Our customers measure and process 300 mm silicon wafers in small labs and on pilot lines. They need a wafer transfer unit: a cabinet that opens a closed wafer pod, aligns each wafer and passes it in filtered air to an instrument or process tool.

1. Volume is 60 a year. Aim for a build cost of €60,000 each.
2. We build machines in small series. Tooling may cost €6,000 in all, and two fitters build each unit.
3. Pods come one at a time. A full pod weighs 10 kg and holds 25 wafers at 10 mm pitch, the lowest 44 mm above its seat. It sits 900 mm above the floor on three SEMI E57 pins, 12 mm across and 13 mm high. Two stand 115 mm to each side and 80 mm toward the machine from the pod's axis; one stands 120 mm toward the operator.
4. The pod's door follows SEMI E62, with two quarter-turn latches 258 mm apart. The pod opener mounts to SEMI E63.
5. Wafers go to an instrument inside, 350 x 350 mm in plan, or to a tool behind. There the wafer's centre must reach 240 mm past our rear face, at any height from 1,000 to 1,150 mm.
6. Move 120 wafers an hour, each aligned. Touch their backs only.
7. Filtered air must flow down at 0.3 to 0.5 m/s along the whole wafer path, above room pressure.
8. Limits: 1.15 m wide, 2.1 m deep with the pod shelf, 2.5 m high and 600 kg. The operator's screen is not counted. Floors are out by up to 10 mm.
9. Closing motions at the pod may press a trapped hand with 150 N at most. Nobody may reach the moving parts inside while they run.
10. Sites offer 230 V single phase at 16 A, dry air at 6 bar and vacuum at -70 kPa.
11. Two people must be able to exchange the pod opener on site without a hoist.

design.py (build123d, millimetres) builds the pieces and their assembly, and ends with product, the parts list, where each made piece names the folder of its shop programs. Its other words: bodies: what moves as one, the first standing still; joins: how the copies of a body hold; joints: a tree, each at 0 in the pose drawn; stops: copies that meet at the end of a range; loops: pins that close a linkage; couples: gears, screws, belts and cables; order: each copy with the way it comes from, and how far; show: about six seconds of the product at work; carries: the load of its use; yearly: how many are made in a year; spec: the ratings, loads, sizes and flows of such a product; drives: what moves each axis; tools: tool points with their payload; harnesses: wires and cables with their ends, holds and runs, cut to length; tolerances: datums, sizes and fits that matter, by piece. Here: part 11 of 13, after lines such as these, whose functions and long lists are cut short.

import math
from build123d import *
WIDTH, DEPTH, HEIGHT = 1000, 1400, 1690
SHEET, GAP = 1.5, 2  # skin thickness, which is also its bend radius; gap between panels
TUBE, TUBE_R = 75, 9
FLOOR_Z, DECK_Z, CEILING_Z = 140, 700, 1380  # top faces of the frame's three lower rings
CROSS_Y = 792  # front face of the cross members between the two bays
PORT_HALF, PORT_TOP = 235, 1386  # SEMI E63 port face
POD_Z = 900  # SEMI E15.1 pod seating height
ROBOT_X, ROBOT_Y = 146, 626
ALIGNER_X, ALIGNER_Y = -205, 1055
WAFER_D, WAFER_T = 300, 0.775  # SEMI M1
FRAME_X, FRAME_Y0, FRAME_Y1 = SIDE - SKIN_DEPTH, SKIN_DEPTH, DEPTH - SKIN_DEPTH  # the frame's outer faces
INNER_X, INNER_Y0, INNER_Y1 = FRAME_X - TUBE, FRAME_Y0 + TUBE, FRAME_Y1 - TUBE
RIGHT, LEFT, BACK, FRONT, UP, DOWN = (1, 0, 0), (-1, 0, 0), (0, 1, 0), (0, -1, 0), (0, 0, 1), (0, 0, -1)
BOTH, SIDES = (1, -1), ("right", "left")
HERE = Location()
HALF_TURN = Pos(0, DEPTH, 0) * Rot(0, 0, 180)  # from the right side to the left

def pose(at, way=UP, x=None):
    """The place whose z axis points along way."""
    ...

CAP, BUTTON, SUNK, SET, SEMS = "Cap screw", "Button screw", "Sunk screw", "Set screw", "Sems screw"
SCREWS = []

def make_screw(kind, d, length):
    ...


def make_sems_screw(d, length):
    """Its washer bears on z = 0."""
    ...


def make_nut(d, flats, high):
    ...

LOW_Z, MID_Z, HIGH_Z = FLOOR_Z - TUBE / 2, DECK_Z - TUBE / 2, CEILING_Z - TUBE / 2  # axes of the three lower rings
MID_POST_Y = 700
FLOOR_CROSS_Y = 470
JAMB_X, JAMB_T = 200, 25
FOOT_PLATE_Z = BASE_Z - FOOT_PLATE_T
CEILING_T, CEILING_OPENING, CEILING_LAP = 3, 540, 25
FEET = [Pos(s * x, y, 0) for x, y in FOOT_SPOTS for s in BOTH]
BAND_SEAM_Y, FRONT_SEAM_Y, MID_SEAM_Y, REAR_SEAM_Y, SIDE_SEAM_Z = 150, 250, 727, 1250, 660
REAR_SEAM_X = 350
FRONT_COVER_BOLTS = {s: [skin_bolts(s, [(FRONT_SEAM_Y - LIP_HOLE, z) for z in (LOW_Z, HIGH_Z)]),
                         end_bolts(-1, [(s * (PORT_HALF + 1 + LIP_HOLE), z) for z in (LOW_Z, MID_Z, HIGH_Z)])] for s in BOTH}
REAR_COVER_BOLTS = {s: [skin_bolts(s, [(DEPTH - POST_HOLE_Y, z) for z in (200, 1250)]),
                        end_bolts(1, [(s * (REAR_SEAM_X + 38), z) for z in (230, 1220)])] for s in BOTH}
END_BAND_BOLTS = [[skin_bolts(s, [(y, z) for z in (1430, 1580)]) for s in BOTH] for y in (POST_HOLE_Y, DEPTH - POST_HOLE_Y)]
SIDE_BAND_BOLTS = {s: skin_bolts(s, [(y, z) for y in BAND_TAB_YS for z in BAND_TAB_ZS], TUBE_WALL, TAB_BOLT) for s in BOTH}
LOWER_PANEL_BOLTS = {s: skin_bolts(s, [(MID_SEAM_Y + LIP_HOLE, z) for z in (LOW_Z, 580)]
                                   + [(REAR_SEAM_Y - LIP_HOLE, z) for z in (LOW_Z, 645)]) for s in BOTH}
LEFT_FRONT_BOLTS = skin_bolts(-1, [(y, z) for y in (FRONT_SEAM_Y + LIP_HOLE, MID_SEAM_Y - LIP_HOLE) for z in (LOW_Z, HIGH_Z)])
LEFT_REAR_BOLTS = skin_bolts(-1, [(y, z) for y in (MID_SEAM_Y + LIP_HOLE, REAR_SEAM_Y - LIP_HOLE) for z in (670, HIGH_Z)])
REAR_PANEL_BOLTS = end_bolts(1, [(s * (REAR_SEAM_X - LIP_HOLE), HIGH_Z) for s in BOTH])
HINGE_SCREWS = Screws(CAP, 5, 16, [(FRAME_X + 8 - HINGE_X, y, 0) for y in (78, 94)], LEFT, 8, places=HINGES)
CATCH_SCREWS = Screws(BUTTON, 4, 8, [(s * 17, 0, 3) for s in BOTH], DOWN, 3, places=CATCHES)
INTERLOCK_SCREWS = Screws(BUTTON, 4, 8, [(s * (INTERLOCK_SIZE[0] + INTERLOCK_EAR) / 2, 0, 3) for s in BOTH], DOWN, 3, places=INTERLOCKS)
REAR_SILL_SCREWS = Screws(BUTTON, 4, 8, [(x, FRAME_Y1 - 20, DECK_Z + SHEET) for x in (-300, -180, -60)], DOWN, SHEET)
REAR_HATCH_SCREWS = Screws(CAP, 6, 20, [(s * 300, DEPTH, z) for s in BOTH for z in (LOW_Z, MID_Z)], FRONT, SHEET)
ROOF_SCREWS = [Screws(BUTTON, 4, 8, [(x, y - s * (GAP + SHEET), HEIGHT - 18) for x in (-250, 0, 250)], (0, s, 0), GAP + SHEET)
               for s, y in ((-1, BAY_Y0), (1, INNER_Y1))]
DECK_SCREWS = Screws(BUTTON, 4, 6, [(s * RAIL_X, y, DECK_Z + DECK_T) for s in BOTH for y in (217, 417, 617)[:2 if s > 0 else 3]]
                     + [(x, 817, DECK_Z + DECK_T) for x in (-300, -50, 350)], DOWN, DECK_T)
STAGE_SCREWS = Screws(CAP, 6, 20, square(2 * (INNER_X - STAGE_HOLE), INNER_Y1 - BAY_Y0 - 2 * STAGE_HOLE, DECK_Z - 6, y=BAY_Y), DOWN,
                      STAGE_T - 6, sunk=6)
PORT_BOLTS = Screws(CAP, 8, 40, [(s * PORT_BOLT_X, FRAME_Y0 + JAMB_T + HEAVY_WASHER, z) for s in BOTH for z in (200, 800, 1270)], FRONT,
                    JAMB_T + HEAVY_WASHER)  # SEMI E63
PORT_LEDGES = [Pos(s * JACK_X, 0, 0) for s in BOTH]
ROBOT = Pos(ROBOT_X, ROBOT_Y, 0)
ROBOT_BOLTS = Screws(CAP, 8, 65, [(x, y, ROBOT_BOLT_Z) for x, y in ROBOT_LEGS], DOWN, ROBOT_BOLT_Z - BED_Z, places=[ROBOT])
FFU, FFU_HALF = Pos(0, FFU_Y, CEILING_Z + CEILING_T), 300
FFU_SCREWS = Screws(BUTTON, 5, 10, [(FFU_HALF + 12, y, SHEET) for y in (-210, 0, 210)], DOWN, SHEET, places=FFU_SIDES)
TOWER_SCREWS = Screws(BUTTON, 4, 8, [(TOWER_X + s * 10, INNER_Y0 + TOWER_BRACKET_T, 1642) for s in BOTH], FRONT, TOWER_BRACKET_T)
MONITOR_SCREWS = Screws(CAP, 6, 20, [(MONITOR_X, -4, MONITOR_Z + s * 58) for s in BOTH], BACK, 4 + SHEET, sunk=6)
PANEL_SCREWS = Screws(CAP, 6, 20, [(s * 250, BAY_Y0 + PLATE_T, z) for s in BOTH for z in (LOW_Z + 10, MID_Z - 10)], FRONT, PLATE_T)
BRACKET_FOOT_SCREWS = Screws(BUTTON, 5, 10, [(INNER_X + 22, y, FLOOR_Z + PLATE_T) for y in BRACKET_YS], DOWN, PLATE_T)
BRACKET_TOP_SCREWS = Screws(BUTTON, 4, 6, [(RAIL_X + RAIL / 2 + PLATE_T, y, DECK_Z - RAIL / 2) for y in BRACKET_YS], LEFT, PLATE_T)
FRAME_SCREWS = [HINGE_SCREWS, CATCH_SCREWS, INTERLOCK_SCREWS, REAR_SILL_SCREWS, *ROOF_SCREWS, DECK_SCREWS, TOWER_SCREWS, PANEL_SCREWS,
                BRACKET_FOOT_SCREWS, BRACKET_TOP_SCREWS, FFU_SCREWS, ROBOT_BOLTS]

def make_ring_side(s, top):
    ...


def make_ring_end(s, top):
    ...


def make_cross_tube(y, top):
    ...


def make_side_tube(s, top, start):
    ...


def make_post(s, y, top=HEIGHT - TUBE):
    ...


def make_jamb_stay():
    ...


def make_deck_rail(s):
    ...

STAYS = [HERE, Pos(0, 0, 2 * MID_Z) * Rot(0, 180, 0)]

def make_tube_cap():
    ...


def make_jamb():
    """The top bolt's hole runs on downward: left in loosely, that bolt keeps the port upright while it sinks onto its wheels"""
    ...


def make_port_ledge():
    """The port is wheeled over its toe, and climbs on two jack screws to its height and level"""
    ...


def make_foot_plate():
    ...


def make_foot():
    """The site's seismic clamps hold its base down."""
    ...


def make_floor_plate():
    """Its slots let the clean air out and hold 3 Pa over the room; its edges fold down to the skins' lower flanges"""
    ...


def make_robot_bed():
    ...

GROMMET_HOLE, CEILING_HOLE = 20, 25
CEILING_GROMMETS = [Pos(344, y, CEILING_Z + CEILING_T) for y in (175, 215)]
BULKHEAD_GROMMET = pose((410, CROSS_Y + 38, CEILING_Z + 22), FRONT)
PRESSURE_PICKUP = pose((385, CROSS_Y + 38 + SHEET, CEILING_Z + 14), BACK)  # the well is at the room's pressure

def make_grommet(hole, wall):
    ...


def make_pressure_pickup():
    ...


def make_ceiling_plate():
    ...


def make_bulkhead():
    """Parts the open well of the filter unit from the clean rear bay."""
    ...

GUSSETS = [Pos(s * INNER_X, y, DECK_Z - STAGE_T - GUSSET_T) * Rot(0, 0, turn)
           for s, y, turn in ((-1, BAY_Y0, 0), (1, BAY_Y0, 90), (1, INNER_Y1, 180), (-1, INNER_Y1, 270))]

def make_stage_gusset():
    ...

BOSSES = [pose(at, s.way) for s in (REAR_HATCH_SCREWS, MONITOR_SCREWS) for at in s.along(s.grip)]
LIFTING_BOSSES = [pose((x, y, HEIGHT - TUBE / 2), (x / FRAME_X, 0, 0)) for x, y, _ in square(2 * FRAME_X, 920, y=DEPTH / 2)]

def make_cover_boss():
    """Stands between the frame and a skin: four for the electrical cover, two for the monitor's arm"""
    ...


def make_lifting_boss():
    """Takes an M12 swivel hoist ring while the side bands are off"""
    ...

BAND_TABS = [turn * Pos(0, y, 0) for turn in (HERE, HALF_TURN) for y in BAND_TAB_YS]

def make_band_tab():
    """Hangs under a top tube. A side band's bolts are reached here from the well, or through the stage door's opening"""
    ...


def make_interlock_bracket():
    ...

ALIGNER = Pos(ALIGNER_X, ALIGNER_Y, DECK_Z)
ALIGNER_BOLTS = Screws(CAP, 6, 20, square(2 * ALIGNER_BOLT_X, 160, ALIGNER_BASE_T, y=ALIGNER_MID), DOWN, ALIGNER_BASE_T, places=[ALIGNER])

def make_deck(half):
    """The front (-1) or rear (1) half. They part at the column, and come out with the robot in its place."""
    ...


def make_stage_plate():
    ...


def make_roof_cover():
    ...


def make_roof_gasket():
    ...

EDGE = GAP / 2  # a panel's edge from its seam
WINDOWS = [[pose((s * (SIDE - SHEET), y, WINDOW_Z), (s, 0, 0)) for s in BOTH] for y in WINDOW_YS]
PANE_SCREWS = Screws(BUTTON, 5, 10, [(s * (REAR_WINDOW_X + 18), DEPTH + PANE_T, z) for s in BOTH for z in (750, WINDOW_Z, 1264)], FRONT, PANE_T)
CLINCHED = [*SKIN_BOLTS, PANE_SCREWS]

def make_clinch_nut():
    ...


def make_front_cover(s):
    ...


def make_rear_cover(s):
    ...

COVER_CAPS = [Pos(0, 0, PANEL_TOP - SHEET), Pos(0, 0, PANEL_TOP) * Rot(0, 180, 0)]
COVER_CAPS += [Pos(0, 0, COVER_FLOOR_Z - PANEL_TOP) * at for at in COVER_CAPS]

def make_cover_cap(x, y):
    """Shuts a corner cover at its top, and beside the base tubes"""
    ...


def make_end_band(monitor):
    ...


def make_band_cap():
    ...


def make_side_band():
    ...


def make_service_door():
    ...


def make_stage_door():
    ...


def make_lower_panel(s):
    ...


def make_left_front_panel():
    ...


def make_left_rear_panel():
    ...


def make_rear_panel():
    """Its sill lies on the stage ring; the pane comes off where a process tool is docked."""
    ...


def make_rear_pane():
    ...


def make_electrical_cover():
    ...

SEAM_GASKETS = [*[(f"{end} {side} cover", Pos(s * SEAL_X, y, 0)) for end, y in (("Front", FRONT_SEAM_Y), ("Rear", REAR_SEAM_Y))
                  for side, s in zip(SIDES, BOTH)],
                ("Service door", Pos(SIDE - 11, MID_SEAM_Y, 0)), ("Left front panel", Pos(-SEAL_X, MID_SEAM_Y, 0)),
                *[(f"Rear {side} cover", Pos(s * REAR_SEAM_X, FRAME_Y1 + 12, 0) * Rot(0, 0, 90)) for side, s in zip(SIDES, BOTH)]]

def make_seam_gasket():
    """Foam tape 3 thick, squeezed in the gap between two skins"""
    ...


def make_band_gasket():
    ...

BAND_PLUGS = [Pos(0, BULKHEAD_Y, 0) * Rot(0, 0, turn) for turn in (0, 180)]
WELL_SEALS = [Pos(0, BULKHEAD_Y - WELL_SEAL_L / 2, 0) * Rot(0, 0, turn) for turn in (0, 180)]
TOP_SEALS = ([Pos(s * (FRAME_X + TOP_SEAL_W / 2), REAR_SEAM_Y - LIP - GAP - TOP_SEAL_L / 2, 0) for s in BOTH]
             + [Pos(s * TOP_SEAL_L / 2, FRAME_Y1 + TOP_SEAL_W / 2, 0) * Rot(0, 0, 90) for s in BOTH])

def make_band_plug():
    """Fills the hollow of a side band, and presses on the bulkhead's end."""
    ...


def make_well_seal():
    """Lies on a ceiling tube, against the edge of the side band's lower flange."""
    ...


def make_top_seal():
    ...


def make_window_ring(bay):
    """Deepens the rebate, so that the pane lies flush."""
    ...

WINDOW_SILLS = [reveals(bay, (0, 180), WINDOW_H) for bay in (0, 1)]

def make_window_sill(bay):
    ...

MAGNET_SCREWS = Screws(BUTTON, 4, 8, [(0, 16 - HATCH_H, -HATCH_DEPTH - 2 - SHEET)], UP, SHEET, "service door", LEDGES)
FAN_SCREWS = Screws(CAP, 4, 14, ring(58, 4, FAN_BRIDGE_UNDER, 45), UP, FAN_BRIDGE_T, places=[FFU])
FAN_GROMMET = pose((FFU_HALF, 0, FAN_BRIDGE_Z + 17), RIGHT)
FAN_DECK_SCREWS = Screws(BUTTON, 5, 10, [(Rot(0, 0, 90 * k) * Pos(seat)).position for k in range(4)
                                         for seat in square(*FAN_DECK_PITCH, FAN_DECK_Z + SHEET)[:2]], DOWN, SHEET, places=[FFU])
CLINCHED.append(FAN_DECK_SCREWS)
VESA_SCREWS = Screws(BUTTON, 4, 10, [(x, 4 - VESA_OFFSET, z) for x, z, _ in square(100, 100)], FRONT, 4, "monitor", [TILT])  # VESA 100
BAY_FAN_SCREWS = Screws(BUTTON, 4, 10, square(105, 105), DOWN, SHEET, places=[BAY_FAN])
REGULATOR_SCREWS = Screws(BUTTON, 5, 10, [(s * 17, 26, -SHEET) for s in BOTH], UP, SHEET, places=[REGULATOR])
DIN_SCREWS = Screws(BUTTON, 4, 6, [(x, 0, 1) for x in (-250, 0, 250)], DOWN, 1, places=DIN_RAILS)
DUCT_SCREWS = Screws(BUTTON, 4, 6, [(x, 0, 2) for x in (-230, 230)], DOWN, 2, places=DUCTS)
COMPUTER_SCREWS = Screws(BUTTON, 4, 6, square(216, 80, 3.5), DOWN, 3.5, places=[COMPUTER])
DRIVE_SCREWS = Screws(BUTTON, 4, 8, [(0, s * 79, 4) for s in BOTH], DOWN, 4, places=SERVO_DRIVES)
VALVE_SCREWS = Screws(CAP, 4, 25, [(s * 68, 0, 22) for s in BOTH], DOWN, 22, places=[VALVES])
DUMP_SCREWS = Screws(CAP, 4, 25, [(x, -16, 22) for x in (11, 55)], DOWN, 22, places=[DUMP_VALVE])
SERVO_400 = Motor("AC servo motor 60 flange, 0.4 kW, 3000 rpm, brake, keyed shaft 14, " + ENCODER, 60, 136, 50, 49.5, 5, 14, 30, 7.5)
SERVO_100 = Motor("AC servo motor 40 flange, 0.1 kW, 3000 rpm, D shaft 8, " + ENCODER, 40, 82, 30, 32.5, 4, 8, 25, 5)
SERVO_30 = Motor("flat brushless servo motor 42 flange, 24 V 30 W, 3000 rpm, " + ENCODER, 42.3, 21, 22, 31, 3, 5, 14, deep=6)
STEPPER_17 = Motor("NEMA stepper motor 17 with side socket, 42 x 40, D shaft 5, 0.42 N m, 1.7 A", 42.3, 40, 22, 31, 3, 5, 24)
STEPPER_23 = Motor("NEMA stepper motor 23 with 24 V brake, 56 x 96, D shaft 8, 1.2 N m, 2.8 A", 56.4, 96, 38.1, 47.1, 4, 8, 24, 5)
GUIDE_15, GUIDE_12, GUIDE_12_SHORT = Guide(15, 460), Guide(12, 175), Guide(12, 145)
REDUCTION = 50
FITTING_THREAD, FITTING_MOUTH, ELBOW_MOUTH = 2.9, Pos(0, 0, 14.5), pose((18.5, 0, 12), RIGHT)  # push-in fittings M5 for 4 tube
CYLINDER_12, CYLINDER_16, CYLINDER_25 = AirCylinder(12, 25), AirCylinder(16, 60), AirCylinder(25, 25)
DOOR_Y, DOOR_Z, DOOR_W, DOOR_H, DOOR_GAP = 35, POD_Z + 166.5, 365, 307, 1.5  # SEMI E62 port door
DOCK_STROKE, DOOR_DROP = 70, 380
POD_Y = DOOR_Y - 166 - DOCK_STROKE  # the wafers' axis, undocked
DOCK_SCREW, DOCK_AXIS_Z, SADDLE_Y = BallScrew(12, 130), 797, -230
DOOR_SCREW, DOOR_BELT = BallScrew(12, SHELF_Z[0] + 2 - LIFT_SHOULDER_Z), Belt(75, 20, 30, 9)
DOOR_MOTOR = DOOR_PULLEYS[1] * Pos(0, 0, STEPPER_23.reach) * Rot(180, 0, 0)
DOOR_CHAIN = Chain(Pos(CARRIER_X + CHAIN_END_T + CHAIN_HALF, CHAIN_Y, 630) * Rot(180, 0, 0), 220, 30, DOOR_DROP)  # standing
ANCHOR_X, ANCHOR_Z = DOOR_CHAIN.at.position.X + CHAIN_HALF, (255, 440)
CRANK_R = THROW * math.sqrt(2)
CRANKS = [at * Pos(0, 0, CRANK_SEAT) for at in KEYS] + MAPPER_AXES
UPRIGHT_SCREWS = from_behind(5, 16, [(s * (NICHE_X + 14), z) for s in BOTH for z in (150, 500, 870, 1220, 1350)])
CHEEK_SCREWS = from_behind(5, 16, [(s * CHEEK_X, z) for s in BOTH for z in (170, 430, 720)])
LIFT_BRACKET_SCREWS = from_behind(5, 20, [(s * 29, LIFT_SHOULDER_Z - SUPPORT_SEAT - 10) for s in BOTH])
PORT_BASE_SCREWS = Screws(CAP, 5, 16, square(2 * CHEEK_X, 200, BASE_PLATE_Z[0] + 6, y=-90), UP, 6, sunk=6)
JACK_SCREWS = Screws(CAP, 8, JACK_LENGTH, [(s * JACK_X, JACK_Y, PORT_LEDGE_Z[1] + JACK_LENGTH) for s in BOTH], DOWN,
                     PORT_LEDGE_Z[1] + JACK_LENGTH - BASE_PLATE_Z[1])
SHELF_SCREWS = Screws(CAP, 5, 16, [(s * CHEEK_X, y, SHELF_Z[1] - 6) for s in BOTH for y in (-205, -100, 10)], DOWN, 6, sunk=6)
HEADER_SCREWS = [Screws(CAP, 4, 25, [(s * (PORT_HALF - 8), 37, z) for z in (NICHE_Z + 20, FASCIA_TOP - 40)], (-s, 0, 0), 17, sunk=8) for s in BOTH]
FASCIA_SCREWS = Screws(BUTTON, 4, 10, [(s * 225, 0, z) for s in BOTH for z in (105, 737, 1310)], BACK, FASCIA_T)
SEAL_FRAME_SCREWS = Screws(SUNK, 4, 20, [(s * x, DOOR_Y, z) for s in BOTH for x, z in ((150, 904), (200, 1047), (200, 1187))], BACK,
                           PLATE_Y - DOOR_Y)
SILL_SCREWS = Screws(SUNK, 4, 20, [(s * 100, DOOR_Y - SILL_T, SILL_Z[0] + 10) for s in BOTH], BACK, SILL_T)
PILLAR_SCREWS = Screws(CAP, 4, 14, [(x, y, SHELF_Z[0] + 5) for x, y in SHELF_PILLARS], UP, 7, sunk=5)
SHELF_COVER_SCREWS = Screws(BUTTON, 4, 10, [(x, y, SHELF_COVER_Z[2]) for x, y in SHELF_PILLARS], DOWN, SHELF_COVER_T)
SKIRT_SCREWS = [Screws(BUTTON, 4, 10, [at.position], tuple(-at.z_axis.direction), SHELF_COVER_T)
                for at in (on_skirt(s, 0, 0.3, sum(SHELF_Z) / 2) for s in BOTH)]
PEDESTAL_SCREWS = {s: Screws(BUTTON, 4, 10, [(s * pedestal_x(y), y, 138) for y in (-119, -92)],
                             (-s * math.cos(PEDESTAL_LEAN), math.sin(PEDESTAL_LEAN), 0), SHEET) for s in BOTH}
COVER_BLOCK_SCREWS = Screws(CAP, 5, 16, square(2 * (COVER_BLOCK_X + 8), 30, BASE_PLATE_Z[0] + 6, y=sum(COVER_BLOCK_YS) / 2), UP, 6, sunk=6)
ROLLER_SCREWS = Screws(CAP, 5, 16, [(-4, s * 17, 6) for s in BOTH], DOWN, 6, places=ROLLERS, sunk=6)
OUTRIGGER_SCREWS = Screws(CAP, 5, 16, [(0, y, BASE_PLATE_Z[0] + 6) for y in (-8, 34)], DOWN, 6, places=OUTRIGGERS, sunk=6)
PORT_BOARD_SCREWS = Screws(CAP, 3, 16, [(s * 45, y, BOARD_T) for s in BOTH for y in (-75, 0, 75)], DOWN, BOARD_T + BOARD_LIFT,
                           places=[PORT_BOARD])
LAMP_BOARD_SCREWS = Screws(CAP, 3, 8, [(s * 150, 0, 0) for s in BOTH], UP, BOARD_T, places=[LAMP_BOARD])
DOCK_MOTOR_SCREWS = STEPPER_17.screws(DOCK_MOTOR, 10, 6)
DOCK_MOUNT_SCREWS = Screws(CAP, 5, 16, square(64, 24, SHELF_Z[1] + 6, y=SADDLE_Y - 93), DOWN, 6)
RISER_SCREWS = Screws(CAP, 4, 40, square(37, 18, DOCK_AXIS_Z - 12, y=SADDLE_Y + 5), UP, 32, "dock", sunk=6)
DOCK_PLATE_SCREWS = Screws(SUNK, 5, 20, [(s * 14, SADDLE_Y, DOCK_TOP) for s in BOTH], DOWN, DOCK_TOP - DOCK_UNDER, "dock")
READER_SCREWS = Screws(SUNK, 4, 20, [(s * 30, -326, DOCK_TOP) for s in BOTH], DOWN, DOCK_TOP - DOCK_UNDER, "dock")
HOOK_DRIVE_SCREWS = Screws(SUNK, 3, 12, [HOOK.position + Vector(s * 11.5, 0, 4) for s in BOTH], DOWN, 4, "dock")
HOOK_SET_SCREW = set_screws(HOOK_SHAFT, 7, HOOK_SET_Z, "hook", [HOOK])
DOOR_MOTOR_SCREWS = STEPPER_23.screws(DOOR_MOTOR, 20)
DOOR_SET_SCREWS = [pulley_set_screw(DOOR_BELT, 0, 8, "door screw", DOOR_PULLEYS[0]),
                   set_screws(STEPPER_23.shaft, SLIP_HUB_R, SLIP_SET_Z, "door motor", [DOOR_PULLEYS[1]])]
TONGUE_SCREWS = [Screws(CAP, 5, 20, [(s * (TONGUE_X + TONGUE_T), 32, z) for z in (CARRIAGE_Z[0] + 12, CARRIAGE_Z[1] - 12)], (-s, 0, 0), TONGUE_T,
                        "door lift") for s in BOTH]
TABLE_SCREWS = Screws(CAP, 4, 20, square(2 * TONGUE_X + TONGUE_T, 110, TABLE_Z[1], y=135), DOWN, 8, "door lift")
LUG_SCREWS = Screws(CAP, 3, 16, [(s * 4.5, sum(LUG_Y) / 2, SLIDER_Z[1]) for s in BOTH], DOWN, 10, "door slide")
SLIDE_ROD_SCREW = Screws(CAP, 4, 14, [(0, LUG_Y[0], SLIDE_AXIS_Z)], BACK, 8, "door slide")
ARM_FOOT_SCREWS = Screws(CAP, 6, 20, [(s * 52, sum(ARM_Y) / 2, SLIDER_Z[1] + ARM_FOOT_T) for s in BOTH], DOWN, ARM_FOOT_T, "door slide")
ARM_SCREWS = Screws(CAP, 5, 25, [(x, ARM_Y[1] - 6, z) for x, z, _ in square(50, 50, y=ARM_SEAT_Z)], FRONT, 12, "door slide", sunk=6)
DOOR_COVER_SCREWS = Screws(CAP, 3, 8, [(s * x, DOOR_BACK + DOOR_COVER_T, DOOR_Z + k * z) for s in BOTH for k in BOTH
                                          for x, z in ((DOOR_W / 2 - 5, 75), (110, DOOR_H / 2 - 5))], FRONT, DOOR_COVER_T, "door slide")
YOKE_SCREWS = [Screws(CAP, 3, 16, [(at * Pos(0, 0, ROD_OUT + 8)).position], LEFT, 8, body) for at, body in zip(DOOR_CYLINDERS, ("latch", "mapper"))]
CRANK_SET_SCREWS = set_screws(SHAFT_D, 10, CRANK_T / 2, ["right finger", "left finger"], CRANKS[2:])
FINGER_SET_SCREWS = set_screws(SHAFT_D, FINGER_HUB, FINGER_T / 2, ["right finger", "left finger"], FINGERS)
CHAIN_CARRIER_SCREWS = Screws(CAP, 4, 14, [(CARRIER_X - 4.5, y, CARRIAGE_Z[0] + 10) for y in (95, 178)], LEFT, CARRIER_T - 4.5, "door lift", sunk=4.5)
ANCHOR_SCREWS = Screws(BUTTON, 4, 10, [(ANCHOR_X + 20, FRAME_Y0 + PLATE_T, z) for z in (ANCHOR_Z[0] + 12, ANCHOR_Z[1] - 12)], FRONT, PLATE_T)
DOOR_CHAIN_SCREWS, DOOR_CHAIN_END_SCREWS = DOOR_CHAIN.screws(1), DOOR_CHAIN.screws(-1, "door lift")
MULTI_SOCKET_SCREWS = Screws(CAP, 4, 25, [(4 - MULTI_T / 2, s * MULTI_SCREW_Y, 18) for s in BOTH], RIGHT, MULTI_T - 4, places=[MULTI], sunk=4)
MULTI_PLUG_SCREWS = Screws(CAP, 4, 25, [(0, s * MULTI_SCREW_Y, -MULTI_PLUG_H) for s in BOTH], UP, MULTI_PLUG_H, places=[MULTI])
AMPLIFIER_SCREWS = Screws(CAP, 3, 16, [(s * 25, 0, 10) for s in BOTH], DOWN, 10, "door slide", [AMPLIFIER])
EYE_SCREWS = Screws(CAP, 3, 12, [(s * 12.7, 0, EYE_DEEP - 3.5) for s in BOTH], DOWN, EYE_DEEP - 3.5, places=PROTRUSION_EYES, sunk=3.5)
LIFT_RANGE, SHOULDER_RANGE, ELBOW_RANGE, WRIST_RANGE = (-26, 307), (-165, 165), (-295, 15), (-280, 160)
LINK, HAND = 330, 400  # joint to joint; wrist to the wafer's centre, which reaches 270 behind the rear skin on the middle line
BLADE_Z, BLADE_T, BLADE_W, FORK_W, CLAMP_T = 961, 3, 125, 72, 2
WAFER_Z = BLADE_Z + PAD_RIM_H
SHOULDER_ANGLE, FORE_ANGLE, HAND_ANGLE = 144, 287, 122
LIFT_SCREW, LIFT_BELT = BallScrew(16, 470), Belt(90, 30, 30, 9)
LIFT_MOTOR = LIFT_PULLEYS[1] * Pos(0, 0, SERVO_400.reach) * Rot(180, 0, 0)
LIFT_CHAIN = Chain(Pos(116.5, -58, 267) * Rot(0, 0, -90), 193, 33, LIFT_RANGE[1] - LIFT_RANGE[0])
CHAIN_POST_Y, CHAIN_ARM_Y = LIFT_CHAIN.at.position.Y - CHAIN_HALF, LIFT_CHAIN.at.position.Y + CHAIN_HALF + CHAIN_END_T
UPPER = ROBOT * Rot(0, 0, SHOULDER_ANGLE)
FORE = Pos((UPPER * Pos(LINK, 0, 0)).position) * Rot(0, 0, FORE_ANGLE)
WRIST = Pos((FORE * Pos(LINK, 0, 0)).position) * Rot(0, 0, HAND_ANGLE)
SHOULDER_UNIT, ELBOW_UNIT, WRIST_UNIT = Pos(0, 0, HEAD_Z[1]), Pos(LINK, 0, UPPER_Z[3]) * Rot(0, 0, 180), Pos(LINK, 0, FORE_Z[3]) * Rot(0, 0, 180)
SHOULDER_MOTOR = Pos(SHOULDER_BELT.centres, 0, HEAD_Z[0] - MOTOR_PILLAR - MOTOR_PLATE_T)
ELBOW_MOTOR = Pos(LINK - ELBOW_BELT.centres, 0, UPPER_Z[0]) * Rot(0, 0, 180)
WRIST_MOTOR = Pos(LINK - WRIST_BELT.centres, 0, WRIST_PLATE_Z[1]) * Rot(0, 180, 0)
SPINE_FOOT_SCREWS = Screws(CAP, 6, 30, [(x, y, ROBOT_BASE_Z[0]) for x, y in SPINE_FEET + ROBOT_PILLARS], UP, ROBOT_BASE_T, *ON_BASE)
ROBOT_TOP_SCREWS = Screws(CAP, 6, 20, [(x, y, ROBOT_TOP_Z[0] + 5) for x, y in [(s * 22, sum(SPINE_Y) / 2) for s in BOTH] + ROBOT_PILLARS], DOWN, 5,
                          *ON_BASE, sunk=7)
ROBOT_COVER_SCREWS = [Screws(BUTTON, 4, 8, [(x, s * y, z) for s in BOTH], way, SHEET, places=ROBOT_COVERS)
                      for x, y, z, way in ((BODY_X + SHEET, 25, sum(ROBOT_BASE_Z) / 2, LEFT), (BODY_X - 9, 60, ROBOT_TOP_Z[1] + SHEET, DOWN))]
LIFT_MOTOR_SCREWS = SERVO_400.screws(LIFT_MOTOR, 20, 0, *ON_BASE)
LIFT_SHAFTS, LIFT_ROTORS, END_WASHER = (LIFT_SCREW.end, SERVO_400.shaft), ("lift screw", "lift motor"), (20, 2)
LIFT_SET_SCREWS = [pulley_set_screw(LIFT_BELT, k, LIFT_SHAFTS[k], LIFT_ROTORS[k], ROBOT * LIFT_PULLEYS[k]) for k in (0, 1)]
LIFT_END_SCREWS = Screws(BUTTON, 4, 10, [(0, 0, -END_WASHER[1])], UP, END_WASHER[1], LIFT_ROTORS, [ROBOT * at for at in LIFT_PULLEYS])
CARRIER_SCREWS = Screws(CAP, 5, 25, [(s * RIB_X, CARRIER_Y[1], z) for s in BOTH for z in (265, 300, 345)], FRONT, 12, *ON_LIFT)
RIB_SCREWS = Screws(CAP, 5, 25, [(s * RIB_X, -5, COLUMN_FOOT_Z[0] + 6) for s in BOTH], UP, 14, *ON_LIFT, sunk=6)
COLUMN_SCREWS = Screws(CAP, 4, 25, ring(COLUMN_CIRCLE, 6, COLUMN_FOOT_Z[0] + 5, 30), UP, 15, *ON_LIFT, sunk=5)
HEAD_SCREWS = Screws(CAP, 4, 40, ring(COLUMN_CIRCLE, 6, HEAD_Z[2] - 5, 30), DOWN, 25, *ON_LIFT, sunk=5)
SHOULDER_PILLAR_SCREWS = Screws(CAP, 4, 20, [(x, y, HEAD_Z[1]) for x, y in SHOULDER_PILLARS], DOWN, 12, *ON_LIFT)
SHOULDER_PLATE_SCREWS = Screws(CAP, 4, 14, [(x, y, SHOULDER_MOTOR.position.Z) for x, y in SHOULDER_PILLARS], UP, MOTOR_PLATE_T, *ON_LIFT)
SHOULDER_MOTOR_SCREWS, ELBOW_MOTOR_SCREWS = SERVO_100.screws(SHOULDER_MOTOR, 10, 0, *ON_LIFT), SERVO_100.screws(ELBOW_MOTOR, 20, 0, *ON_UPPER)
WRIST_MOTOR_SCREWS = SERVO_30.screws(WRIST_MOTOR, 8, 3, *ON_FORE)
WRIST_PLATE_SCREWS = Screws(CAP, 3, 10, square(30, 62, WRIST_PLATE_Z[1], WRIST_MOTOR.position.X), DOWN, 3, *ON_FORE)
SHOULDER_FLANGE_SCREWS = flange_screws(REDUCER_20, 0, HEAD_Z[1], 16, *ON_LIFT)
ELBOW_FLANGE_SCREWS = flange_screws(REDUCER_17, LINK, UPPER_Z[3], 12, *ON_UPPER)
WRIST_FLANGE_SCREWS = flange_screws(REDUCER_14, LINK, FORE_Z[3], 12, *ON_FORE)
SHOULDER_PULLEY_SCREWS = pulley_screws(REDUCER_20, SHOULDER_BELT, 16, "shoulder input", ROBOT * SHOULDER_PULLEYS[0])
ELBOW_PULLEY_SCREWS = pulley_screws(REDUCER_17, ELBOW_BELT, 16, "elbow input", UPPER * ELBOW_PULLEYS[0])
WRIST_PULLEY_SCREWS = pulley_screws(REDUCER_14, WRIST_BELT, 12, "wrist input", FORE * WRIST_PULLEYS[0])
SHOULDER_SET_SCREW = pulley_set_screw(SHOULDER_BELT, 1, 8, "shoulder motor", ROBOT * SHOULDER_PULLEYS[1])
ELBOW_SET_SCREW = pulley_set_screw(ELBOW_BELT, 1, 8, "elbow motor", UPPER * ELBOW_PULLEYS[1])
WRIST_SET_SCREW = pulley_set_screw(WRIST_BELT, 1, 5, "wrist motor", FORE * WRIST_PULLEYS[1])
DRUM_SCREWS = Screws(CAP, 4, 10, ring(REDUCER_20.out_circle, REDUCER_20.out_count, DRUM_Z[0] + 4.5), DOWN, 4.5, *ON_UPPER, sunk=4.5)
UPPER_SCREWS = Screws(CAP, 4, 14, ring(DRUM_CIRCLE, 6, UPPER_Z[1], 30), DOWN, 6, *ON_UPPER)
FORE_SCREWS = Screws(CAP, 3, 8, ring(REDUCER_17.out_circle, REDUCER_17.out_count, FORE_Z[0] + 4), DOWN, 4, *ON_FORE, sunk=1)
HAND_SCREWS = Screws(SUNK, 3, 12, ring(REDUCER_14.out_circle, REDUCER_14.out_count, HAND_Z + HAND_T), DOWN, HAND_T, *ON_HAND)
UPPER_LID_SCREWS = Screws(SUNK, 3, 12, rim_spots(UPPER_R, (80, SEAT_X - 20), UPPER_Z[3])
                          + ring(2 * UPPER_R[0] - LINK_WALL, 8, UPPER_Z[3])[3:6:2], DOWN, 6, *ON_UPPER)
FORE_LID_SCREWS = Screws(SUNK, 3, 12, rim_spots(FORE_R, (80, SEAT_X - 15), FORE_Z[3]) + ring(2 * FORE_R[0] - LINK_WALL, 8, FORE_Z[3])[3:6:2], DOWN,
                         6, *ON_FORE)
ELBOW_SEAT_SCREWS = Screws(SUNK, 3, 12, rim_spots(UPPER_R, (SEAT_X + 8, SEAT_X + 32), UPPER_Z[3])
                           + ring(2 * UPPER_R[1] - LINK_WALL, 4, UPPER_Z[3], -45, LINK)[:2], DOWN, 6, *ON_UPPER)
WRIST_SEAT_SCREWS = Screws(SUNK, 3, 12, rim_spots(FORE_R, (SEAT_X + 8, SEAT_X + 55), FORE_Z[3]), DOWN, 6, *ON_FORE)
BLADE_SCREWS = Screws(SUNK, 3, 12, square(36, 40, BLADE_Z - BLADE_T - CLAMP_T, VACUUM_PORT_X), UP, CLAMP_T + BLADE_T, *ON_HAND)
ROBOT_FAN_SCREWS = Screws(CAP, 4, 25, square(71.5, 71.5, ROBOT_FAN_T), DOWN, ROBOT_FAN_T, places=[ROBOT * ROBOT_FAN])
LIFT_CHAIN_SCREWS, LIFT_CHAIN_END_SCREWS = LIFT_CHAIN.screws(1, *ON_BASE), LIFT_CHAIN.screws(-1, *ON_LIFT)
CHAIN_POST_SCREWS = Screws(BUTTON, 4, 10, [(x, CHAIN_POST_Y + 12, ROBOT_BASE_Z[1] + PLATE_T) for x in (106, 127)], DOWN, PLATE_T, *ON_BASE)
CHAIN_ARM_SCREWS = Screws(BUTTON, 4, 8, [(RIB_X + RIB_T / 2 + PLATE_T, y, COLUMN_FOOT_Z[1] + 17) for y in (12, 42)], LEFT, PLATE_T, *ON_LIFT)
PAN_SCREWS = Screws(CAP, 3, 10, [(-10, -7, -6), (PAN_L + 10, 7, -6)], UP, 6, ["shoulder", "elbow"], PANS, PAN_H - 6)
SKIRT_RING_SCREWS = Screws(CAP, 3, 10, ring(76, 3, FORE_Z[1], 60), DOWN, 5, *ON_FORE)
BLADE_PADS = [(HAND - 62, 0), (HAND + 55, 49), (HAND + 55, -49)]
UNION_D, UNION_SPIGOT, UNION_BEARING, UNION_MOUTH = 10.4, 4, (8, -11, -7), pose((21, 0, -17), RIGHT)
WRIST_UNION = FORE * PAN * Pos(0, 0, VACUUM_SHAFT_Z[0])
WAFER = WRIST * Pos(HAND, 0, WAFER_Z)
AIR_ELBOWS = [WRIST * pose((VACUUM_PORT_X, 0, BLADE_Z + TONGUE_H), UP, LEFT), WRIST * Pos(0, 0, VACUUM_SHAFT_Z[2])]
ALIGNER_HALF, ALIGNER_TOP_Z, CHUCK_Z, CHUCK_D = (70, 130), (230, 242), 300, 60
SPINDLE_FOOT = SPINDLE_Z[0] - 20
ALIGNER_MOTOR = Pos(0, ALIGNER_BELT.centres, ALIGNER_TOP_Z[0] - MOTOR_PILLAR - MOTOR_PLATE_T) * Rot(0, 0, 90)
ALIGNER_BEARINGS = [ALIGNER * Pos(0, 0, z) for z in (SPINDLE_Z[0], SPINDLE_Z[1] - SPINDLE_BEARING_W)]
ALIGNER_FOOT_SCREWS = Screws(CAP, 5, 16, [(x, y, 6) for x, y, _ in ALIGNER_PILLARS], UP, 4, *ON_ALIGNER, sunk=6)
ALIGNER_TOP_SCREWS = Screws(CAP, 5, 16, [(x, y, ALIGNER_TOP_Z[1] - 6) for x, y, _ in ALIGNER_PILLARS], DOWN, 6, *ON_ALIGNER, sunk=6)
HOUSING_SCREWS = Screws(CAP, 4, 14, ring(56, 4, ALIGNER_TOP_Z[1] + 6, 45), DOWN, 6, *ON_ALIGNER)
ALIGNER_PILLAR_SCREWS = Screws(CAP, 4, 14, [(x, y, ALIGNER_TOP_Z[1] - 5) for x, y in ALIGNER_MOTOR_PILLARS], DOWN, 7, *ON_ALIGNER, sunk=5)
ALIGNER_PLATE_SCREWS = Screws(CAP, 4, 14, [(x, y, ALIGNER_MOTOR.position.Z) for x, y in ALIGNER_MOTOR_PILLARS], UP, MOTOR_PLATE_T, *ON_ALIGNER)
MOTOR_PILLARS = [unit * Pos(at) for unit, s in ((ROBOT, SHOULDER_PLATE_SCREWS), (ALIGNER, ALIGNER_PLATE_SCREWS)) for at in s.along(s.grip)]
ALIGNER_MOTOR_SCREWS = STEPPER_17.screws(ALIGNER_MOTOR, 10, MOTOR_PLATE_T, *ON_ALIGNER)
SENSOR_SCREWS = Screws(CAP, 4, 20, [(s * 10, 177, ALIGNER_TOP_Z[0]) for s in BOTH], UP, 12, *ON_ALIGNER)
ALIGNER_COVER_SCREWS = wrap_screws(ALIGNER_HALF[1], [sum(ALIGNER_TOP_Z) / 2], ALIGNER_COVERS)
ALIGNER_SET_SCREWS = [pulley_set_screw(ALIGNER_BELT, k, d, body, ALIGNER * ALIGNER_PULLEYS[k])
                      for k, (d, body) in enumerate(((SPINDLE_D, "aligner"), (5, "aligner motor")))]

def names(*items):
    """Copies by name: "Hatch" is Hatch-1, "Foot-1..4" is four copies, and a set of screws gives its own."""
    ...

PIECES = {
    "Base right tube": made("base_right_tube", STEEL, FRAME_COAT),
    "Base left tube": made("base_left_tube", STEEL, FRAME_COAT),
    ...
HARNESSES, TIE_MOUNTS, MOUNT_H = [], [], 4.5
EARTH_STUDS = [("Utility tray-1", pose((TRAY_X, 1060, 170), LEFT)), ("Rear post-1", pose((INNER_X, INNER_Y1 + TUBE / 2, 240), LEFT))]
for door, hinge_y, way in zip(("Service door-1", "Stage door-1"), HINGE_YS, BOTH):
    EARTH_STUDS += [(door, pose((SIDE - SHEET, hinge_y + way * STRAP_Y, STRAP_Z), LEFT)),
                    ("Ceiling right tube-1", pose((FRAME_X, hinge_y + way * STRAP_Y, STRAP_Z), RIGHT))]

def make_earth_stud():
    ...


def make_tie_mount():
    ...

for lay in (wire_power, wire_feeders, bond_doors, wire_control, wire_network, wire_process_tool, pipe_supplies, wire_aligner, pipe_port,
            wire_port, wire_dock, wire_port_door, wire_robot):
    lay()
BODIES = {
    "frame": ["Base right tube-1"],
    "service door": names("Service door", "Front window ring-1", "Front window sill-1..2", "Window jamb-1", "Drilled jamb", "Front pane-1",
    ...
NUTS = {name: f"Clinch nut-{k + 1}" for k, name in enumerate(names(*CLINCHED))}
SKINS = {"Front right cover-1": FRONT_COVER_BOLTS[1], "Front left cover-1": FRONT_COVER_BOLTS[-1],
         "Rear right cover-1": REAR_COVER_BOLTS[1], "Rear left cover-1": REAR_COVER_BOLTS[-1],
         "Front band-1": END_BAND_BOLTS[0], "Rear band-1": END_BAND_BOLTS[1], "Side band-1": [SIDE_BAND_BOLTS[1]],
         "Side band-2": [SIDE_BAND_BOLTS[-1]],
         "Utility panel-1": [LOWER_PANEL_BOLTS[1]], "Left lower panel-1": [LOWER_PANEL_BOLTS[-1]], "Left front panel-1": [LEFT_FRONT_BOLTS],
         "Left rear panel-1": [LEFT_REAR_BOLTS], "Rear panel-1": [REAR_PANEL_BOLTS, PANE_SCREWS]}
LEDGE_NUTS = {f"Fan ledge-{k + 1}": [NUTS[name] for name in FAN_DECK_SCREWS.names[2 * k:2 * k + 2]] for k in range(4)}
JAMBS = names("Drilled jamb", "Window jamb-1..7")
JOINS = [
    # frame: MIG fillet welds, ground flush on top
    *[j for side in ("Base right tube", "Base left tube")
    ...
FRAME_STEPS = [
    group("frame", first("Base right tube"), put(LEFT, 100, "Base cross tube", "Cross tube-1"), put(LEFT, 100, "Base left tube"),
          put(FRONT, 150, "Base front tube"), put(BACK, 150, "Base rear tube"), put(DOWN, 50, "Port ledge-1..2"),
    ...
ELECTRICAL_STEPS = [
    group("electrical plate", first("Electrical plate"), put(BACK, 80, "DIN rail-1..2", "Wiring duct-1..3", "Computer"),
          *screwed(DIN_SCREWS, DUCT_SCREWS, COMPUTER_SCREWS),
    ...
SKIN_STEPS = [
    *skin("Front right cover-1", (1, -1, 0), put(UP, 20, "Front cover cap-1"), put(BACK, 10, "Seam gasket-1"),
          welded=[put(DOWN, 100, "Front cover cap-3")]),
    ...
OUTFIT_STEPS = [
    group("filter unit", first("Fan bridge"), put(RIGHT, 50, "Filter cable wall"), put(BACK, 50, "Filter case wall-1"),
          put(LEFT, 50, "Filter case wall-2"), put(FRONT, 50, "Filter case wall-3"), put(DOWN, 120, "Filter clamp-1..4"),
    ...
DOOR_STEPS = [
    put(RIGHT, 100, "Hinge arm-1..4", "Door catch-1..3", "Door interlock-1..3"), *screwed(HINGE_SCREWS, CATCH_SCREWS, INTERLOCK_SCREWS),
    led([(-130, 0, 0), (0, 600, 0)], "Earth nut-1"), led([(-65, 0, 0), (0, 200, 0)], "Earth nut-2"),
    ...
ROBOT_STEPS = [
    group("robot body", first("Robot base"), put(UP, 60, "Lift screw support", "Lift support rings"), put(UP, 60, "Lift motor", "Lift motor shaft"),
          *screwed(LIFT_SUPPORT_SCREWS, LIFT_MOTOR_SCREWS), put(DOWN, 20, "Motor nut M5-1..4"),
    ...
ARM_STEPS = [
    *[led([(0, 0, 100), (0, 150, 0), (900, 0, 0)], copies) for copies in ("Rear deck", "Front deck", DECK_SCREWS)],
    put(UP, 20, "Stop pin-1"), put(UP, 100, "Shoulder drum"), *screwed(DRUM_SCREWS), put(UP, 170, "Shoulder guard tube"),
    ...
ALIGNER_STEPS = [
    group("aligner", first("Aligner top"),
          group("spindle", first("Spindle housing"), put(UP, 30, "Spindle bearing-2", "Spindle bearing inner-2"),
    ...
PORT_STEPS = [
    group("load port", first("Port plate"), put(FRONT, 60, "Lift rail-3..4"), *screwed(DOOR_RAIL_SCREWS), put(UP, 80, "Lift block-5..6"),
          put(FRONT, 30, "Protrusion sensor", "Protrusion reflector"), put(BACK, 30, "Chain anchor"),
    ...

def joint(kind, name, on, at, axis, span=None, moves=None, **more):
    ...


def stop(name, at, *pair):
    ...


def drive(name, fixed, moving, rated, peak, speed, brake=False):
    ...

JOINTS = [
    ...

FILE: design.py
    *[j for name, on, unit, motor, span in (("shoulder", "lift", ROBOT * SHOULDER_UNIT, ROBOT * SHOULDER_MOTOR, SHOULDER_RANGE),
                                            ("elbow", "shoulder", UPPER * ELBOW_UNIT, UPPER * ELBOW_MOTOR, ELBOW_RANGE),
                                            ("wrist", "elbow", FORE * WRIST_UNIT, FORE * WRIST_MOTOR, WRIST_RANGE))
      for j in (joint("hinge", name, on, unit, UP, span), joint("hinge", f"{name} input", on, unit, UP),
                joint("hinge", f"{name} motor", on, motor, UP))],
    joint("hinge", "aligner", "frame", ALIGNER_BEARINGS[0], UP),
    joint("hinge", "aligner motor", "frame", ALIGNER * ALIGNER_MOTOR, UP),
]
STOPS = [
    stop("service door", 0, "Service door", "Door catch-1"), stop("service door", 90, "Service door", "Hinge arm-1"),
    stop("stage door", 0, "Stage door", "Door catch-3"), stop("stage door", 90, "Stage door", "Hinge arm-3"),
    stop("hatch", 0, "Hatch", "Hatch magnet-1"), stop("hatch", 90, "Hatch", "Hatch hinge-1"),
    stop("dock", 0, "Dock saddle", "Stop post-1"), stop("dock", DOCK_STROKE, "Dock saddle", "Stop post-2"),
    stop("door lift", 0, "Door carriage", "Stop post-3"), stop("door lift", -DOOR_DROP, "Door carriage", "Stop post-4"),
    stop("lift", LIFT_RANGE[0], "Lift carrier", "Lift buffer-1"), stop("lift", LIFT_RANGE[1], "Lift carrier", "Lift buffer-2"),
]
LATCH_FORCE = 185
DRIVES = [
    drive("impeller", "Fan motor", "Impeller", 0.5, 0.8, 15000),
    drive("bay fan", "Bay fan", "Bay fan rotor", 0.008, 0.015, 15000),
    drive("robot fan", "Robot fan", "Robot fan rotor", 0.003, 0.006, 18000),
    # steppers at half their holding torque, ball screws at 90%, strain wave units at 70%, air at 5 bar
    drive("dock", "Stepper motor-1", "Stepper motor shaft", 100, 115, 50),  # what its clutch passes
    drive("hook", "Hook actuator", "Hook actuator shaft", 0.1, 0.12, 180),
    drive("door lift", "Door motor", "Door motor shaft", 190, 217, 130, True),  # what its clutch passes
    drive("door slide", "Slide cylinder", "Slide piston", 75, 100, 60),
    drive("latch", "Latch cylinder", "Latch piston", LATCH_FORCE, 245, 50),
    drive("mapper", "Mapper cylinder", "Mapper piston", 42, 56, 50),
    drive("lift", "Lift motor", "Lift motor shaft", 700, 2100, 450, True),
    drive("shoulder", "Arm motor-1", "Arm motor shaft", 22, 56, 180),
    drive("elbow", "Arm motor-2", "Arm motor shaft-2", 16, 34, 180),
    drive("wrist", "Wrist motor", "Wrist motor shaft", 5, 12, 180),
    drive("aligner", "Stepper motor-2", "Stepper motor shaft-2", 0.6, 1.2, 360),
]


def geared(follows, leader, ratio, *pair):
    return {"follows": follows, "drive": leader, "ratio": ratio, "between": names(*pair), "unit": True}


def belted(follows, leader, belt_copy, *pair):
    return {"follows": follows, "drive": leader, "between": names(*pair), "belt": names(belt_copy)[0]}


COUPLES = [
    geared("dock screw", "dock", -360 / DOCK_SCREW.lead, "Dock screw", "Dock nut"),
    geared("door screw", "door lift", -360 / DOOR_SCREW.lead, "Door screw", "Door nut"),
    belted("door motor", "door screw", "Door belt", "Door motor pulley", "Small pulley-1"),
    geared("lift screw", "lift", -360 / LIFT_SCREW.lead, "Lift screw", "Lift nut"),
    belted("lift motor", "lift screw", "Lift belt", "Lift motor pulley", "Lift screw pulley"),
    *[c for name, pinion in (("Shoulder", "Small pulley-2"), ("Elbow", "Small pulley-3"), ("Wrist", "Wrist motor pulley")) for c in (
        geared(f"{name.lower()} input", name.lower(), -REDUCTION, f"{name} input", f"{name} output"),
        belted(f"{name.lower()} motor", f"{name.lower()} input", f"{name} belt", pinion, f"{name} pulley"))],
    belted("aligner motor", "aligner", "Aligner belt", "Aligner motor pulley", "Spindle pulley"),
]
LOOPS = [{"between": [yoke, crank], "type": "slot", "at": list((at * Pos(-CRANK_R, 0, 11)).position), "axis": list(axis), "along": list(along)}
         for at, (yoke, crank, axis, along) in zip(CRANKS, [("latch", f"{side} key", BACK, UP) for side in SIDES]
                                                   + [("mapper", f"{side} finger", UP, BACK) for side in SIDES])]
TOOLS = [{"on": "Blade-1", "at": list(WAFER.position), "payload_kg": 0.5}, {"on": "Dock plate-1", "at": [0, POD_Y, POD_Z], "payload_kg": 10}]


def reach(x, y, heading):
    """The arm's joints that bring the wafer's centre to (x, y), with the blade pointing along heading."""
    dx, dy = x - HAND * math.cos(math.radians(heading)) - ROBOT_X, y - HAND * math.sin(math.radians(heading)) - ROBOT_Y
    bearing, spread = math.degrees(math.atan2(dy, dx)) % 360, math.degrees(math.acos(math.hypot(dx, dy) / (2 * LINK)))
    upper, fore = bearing - spread - SHOULDER_ANGLE, bearing + spread - FORE_ANGLE
    return {"shoulder": round(upper, 2), "elbow": round(fore - upper, 2), "wrist": round(heading - HAND_ANGLE - fore, 2)}


OVER_CHUCK, OVER_SLOT_25 = DECK_Z + CHUCK_Z + 0.2 - WAFER_Z, POD_Z + 44 + 240 + 3 - WAFER_Z
TO_ALIGNER = 111  # the blade's heading
SHOW = [
    {"move": {"hook": 90, "dock": DOCK_STROKE, "impeller": 180, "bay fan": 180, "robot fan": 180}, "seconds": 0.6},
    {"move": {"latch": CYLINDER_25.stroke, "lift": OVER_CHUCK + 8}, "seconds": 0.4},
    {"move": {"door slide": CYLINDER_16.stroke, **reach(ALIGNER_X + 36, ALIGNER_Y - 93, TO_ALIGNER)}, "seconds": 0.5},
    {"move": {"door lift": -30, **reach(ALIGNER_X, ALIGNER_Y, TO_ALIGNER)}, "seconds": 0.4},
    {"move": {"mapper": CYLINDER_12.stroke, "lift": OVER_CHUCK}, "seconds": 0.3},
    {"move": {"door lift": -290, "aligner": 360}, "seconds": 1},
    {"move": {"mapper": 0, "lift": OVER_CHUCK + 8}, "seconds": 0.3},
    {"move": {"door lift": -DOOR_DROP, "shoulder": 0, "elbow": 0, "wrist": 0}, "seconds": 0.6},
    {"move": {"lift": OVER_SLOT_25 / 2, **reach(250, 520, 0)}, "seconds": 0.7},
    {"move": {"lift": OVER_SLOT_25, **reach(0, 250, -90)}, "seconds": 0.7},
    *[{"move": reach(0, y, -90), "seconds": 0.25, "steady": True} for y in (170, 80, -20, POD_Y + DOCK_STROKE)],
    {"move": {"lift": OVER_SLOT_25 - 3}, "seconds": 0.3},
    {"move": {"service door": 85, "stage door": 85, "swing arm": 30, "swivel": -30}, "seconds": 1.2},
]


def vacuum_way(start, end, clear):
    return {"of": "vacuum", "bar": 0.7, "in": list(start.position), "out": list(end.position), "bore": clear}


JUST_INSIDE = Pos(0, 0, -1)
SPEC = {
    "grams": 520000,
    "volts": 230, "watts": 1700, "wafer": WAFER_D, "bar": 6, "range_c": [18, 28],
    "work": [{"drive": "latch", "by": "fluid", "out": "right key", "travel": 90, "newtons": 2000, "rated": LATCH_FORCE}],  # 1 N m at each key
    "flows": [vacuum_way(AIR_ELBOWS[1] * ELBOW_MOUTH * JUST_INSIDE, WRIST_UNION * UNION_MOUTH * JUST_INSIDE, 2),
              vacuum_way(WRIST * Pos(*BLADE_PADS[1], BLADE_Z) * JUST_INSIDE, AIR_ELBOWS[0] * ELBOW_MOUTH * JUST_INSIDE, 0.8),
              vacuum_way(ALIGNER * Pos(0, 0, CHUCK_Z) * JUST_INSIDE, ALIGNER * Pos(0, 0, SPINDLE_FOOT - 31), 2)],
    "mates": [["Dock plate-1", "load port", [0, POD_Y, POD_Z], list(UP)], ["Port door-1", "port door", [0, DOOR_Y, DOOR_Z], list(FRONT)],
              ["Arm tilt plate-1", "VESA 100"]],
}


def placed(piece, places):
    return [at * piece for at in places]


def screws(kind, d, length):
    screw = make_sems_screw(d, length) if kind == SEMS else make_screw(kind, d, length)
    return placed(screw, [at for s in SCREWS if (s.kind, s.d, s.length) == (kind, d, length) for at in s.places])


if __name__ == "__main__":
    assembly = Compound(children=[
        Location() * make_ring_side(1, FLOOR_Z),  # Base right tube-1
        Location() * make_ring_side(-1, FLOOR_Z),  # Base left tube-1
        Location() * make_ring_end(-1, FLOOR_Z),  # Base front tube-1
        Location() * make_ring_end(1, FLOOR_Z),  # Base rear tube-1
        Location() * make_cross_tube(CROSS_Y, FLOOR_Z),  # Base cross tube-1
        *placed(make_cross_tube(FLOOR_CROSS_Y, FLOOR_Z), [HERE, Pos(0, CROSS_Y - FLOOR_CROSS_Y, CEILING_Z - FLOOR_Z)]),  # Cross tube
        Location() * make_post(1, FRAME_Y0),  # Front post-1
        Location() * make_post(-1, FRAME_Y0),  # Front left post-1
        Location() * make_post(1, INNER_Y1),  # Rear post-1
        Location() * make_post(-1, INNER_Y1),  # Rear left post-1
        Location() * make_post(1, MID_POST_Y, DECK_Z - TUBE),  # Mid post-1
        Location() * make_post(-1, MID_POST_Y, DECK_Z - TUBE),  # Mid left post-1
        Location() * make_side_tube(1, DECK_Z, MID_POST_Y),  # Stage right tube-1
        Location() * make_side_tube(-1, DECK_Z, MID_POST_Y),  # Stage left tube-1
        Location() * make_cross_tube(CROSS_Y, DECK_Z),  # Stage cross tube-1
        Location() * make_cross_tube(INNER_Y1, DECK_Z),  # Stage rear tube-1
        Location() * make_side_tube(1, CEILING_Z, INNER_Y0),  # Ceiling right tube-1
        Location() * make_side_tube(-1, CEILING_Z, INNER_Y0),  # Ceiling left tube-1
        Location() * make_cross_tube(FRAME_Y0, CEILING_Z),  # Ceiling front tube-1
        Location() * make_cross_tube(INNER_Y1, CEILING_Z),  # Ceiling rear tube-1
        *placed(make_ring_side(1, HEIGHT), [HERE, HALF_TURN]),  # Top side tube
        Location() * make_ring_end(-1, HEIGHT),  # Top front tube-1
        Location() * make_ring_end(1, HEIGHT),  # Top rear tube-1
        Location() * make_cross_tube(CROSS_Y, HEIGHT),  # Top cross tube-1
        *placed(make_jamb_stay(), STAYS),  # Jamb stay
        Location() * make_deck_rail(1),  # Deck right rail-1
        Location() * make_deck_rail(-1),  # Deck left rail-1

        *placed(make_tube_cap(), [pose((s * (INNER_X + TUBE / 2), MID_POST_Y, MID_Z), FRONT) for s in BOTH]),  # Tube cap
        *placed(make_jamb(), [HERE, Pos(0, 2 * FRAME_Y0 + JAMB_T, 0) * Rot(0, 0, 180)]),  # Jamb
        *placed(make_port_ledge(), PORT_LEDGES),  # Port ledge
        *placed(make_band_tab(), BAND_TABS),  # Band tab
        *placed(make_foot_plate(), [at * Pos(0, 0, FOOT_PLATE_Z) * Rot(0, 0, turn) for at, turn in zip(FEET, (135, 45, 180, 0))]),  # Foot plate
        *placed(make_foot(), FEET),  # Foot
        *placed(make_nut(16, 24, 8), [at * Pos(0, 0, FOOT_PLATE_Z - 8) for at in FEET]),  # Foot nut
        Location() * make_floor_plate(),  # Floor plate-1
        Location() * make_robot_bed(),  # Robot bed-1
        Location() * make_ceiling_plate(),  # Ceiling plate-1
        Location() * make_bulkhead(),  # Bulkhead-1
        *placed(make_stage_gusset(), GUSSETS),  # Stage gusset
        *placed(make_cover_boss(), BOSSES),  # Cover boss
        *placed(make_lifting_boss(), LIFTING_BOSSES),  # Lifting boss
        Location() * make_interlock_bracket(),  # Interlock bracket-1
        *placed(make_grommet(CEILING_HOLE, CEILING_T), CEILING_GROMMETS),  # Ceiling grommet
        *placed(make_grommet(GROMMET_HOLE, SHEET), [BULKHEAD_GROMMET, FFU * FAN_GROMMET]),  # Sheet grommet
        PRESSURE_PICKUP * make_pressure_pickup(),  # Pressure pickup-1
        *placed(make_earth_stud(), [at for _, at in EARTH_STUDS]),  # Earth stud
        *placed(make_nut(6, 10, 5.2), [at * Pos(0, 0, 3) for _, at in EARTH_STUDS]),  # Earth nut
        *placed(make_tie_mount(), [at for _, at in TIE_MOUNTS]),  # Tie mount
        Location() * make_deck(-1),  # Front deck-1
        Location() * make_deck(1),  # Rear deck-1
        Location() * make_stage_plate(),  # Stage plate-1
        Location() * make_roof_cover(),  # Roof cover-1
        Location() * make_roof_gasket(),  # Roof gasket-1
        *placed(make_clinch_nut(), [at * Pos(0, 0, -s.grip - SHEET) * Rot(180, 0, 0) for s in CLINCHED for at in s.places]),  # Clinch nut
        Location() * make_front_cover(1),  # Front right cover-1
        Location() * make_front_cover(-1),  # Front left cover-1
        Location() * make_rear_cover(1),  # Rear right cover-1
        Location() * make_rear_cover(-1),  # Rear left cover-1
        *placed(make_cover_cap(PORT_HALF + GAP, FRONT_SEAM_Y - EDGE), COVER_CAPS),  # Front cover cap
        *placed(make_cover_cap(REAR_SEAM_X + EDGE, DEPTH - REAR_SEAM_Y - EDGE), [HALF_TURN * at for at in COVER_CAPS[::-1]]),  # Rear cover cap
        Location() * make_end_band(True),  # Front band-1
        HALF_TURN * make_end_band(False),  # Rear band-1
        *placed(make_band_cap(), [at * Pos(0, 0, HEIGHT - SHEET) for at in (HERE, HALF_TURN)]),  # Band cap
        *placed(make_side_band(), [HERE, HALF_TURN]),  # Side band
        Location() * make_service_door(),  # Service door-1
        Location() * make_stage_door(),  # Stage door-1
        Location() * make_lower_panel(1),  # Utility panel-1
        Location() * make_lower_panel(-1),  # Left lower panel-1
        Location() * make_left_front_panel(),  # Left front panel-1
        Location() * make_left_rear_panel(),  # Left rear panel-1
        Location() * make_rear_panel(),  # Rear panel-1
        Location() * make_rear_pane(),  # Rear pane-1
        Location() * make_electrical_cover(),  # Electrical cover-1
        *placed(make_seam_gasket(), [at for _, at in SEAM_GASKETS]),  # Seam gasket
        *placed(make_band_gasket(), [HERE, HALF_TURN]),  # Band gasket
        *placed(make_band_plug(), BAND_PLUGS),  # Band plug
        *placed(make_well_seal(), WELL_SEALS),  # Well seal
        *placed(make_top_seal(), TOP_SEALS),  # Top seal
        *placed(make_window_ring(0), WINDOWS[0]),  # Front window ring
        *placed(make_window_ring(1), WINDOWS[1]),  # Stage window ring
        *placed(make_window_sill(0), WINDOW_SILLS[0]),  # Front window sill
        *placed(make_window_sill(1), WINDOW_SILLS[1]),  # Stage window sill
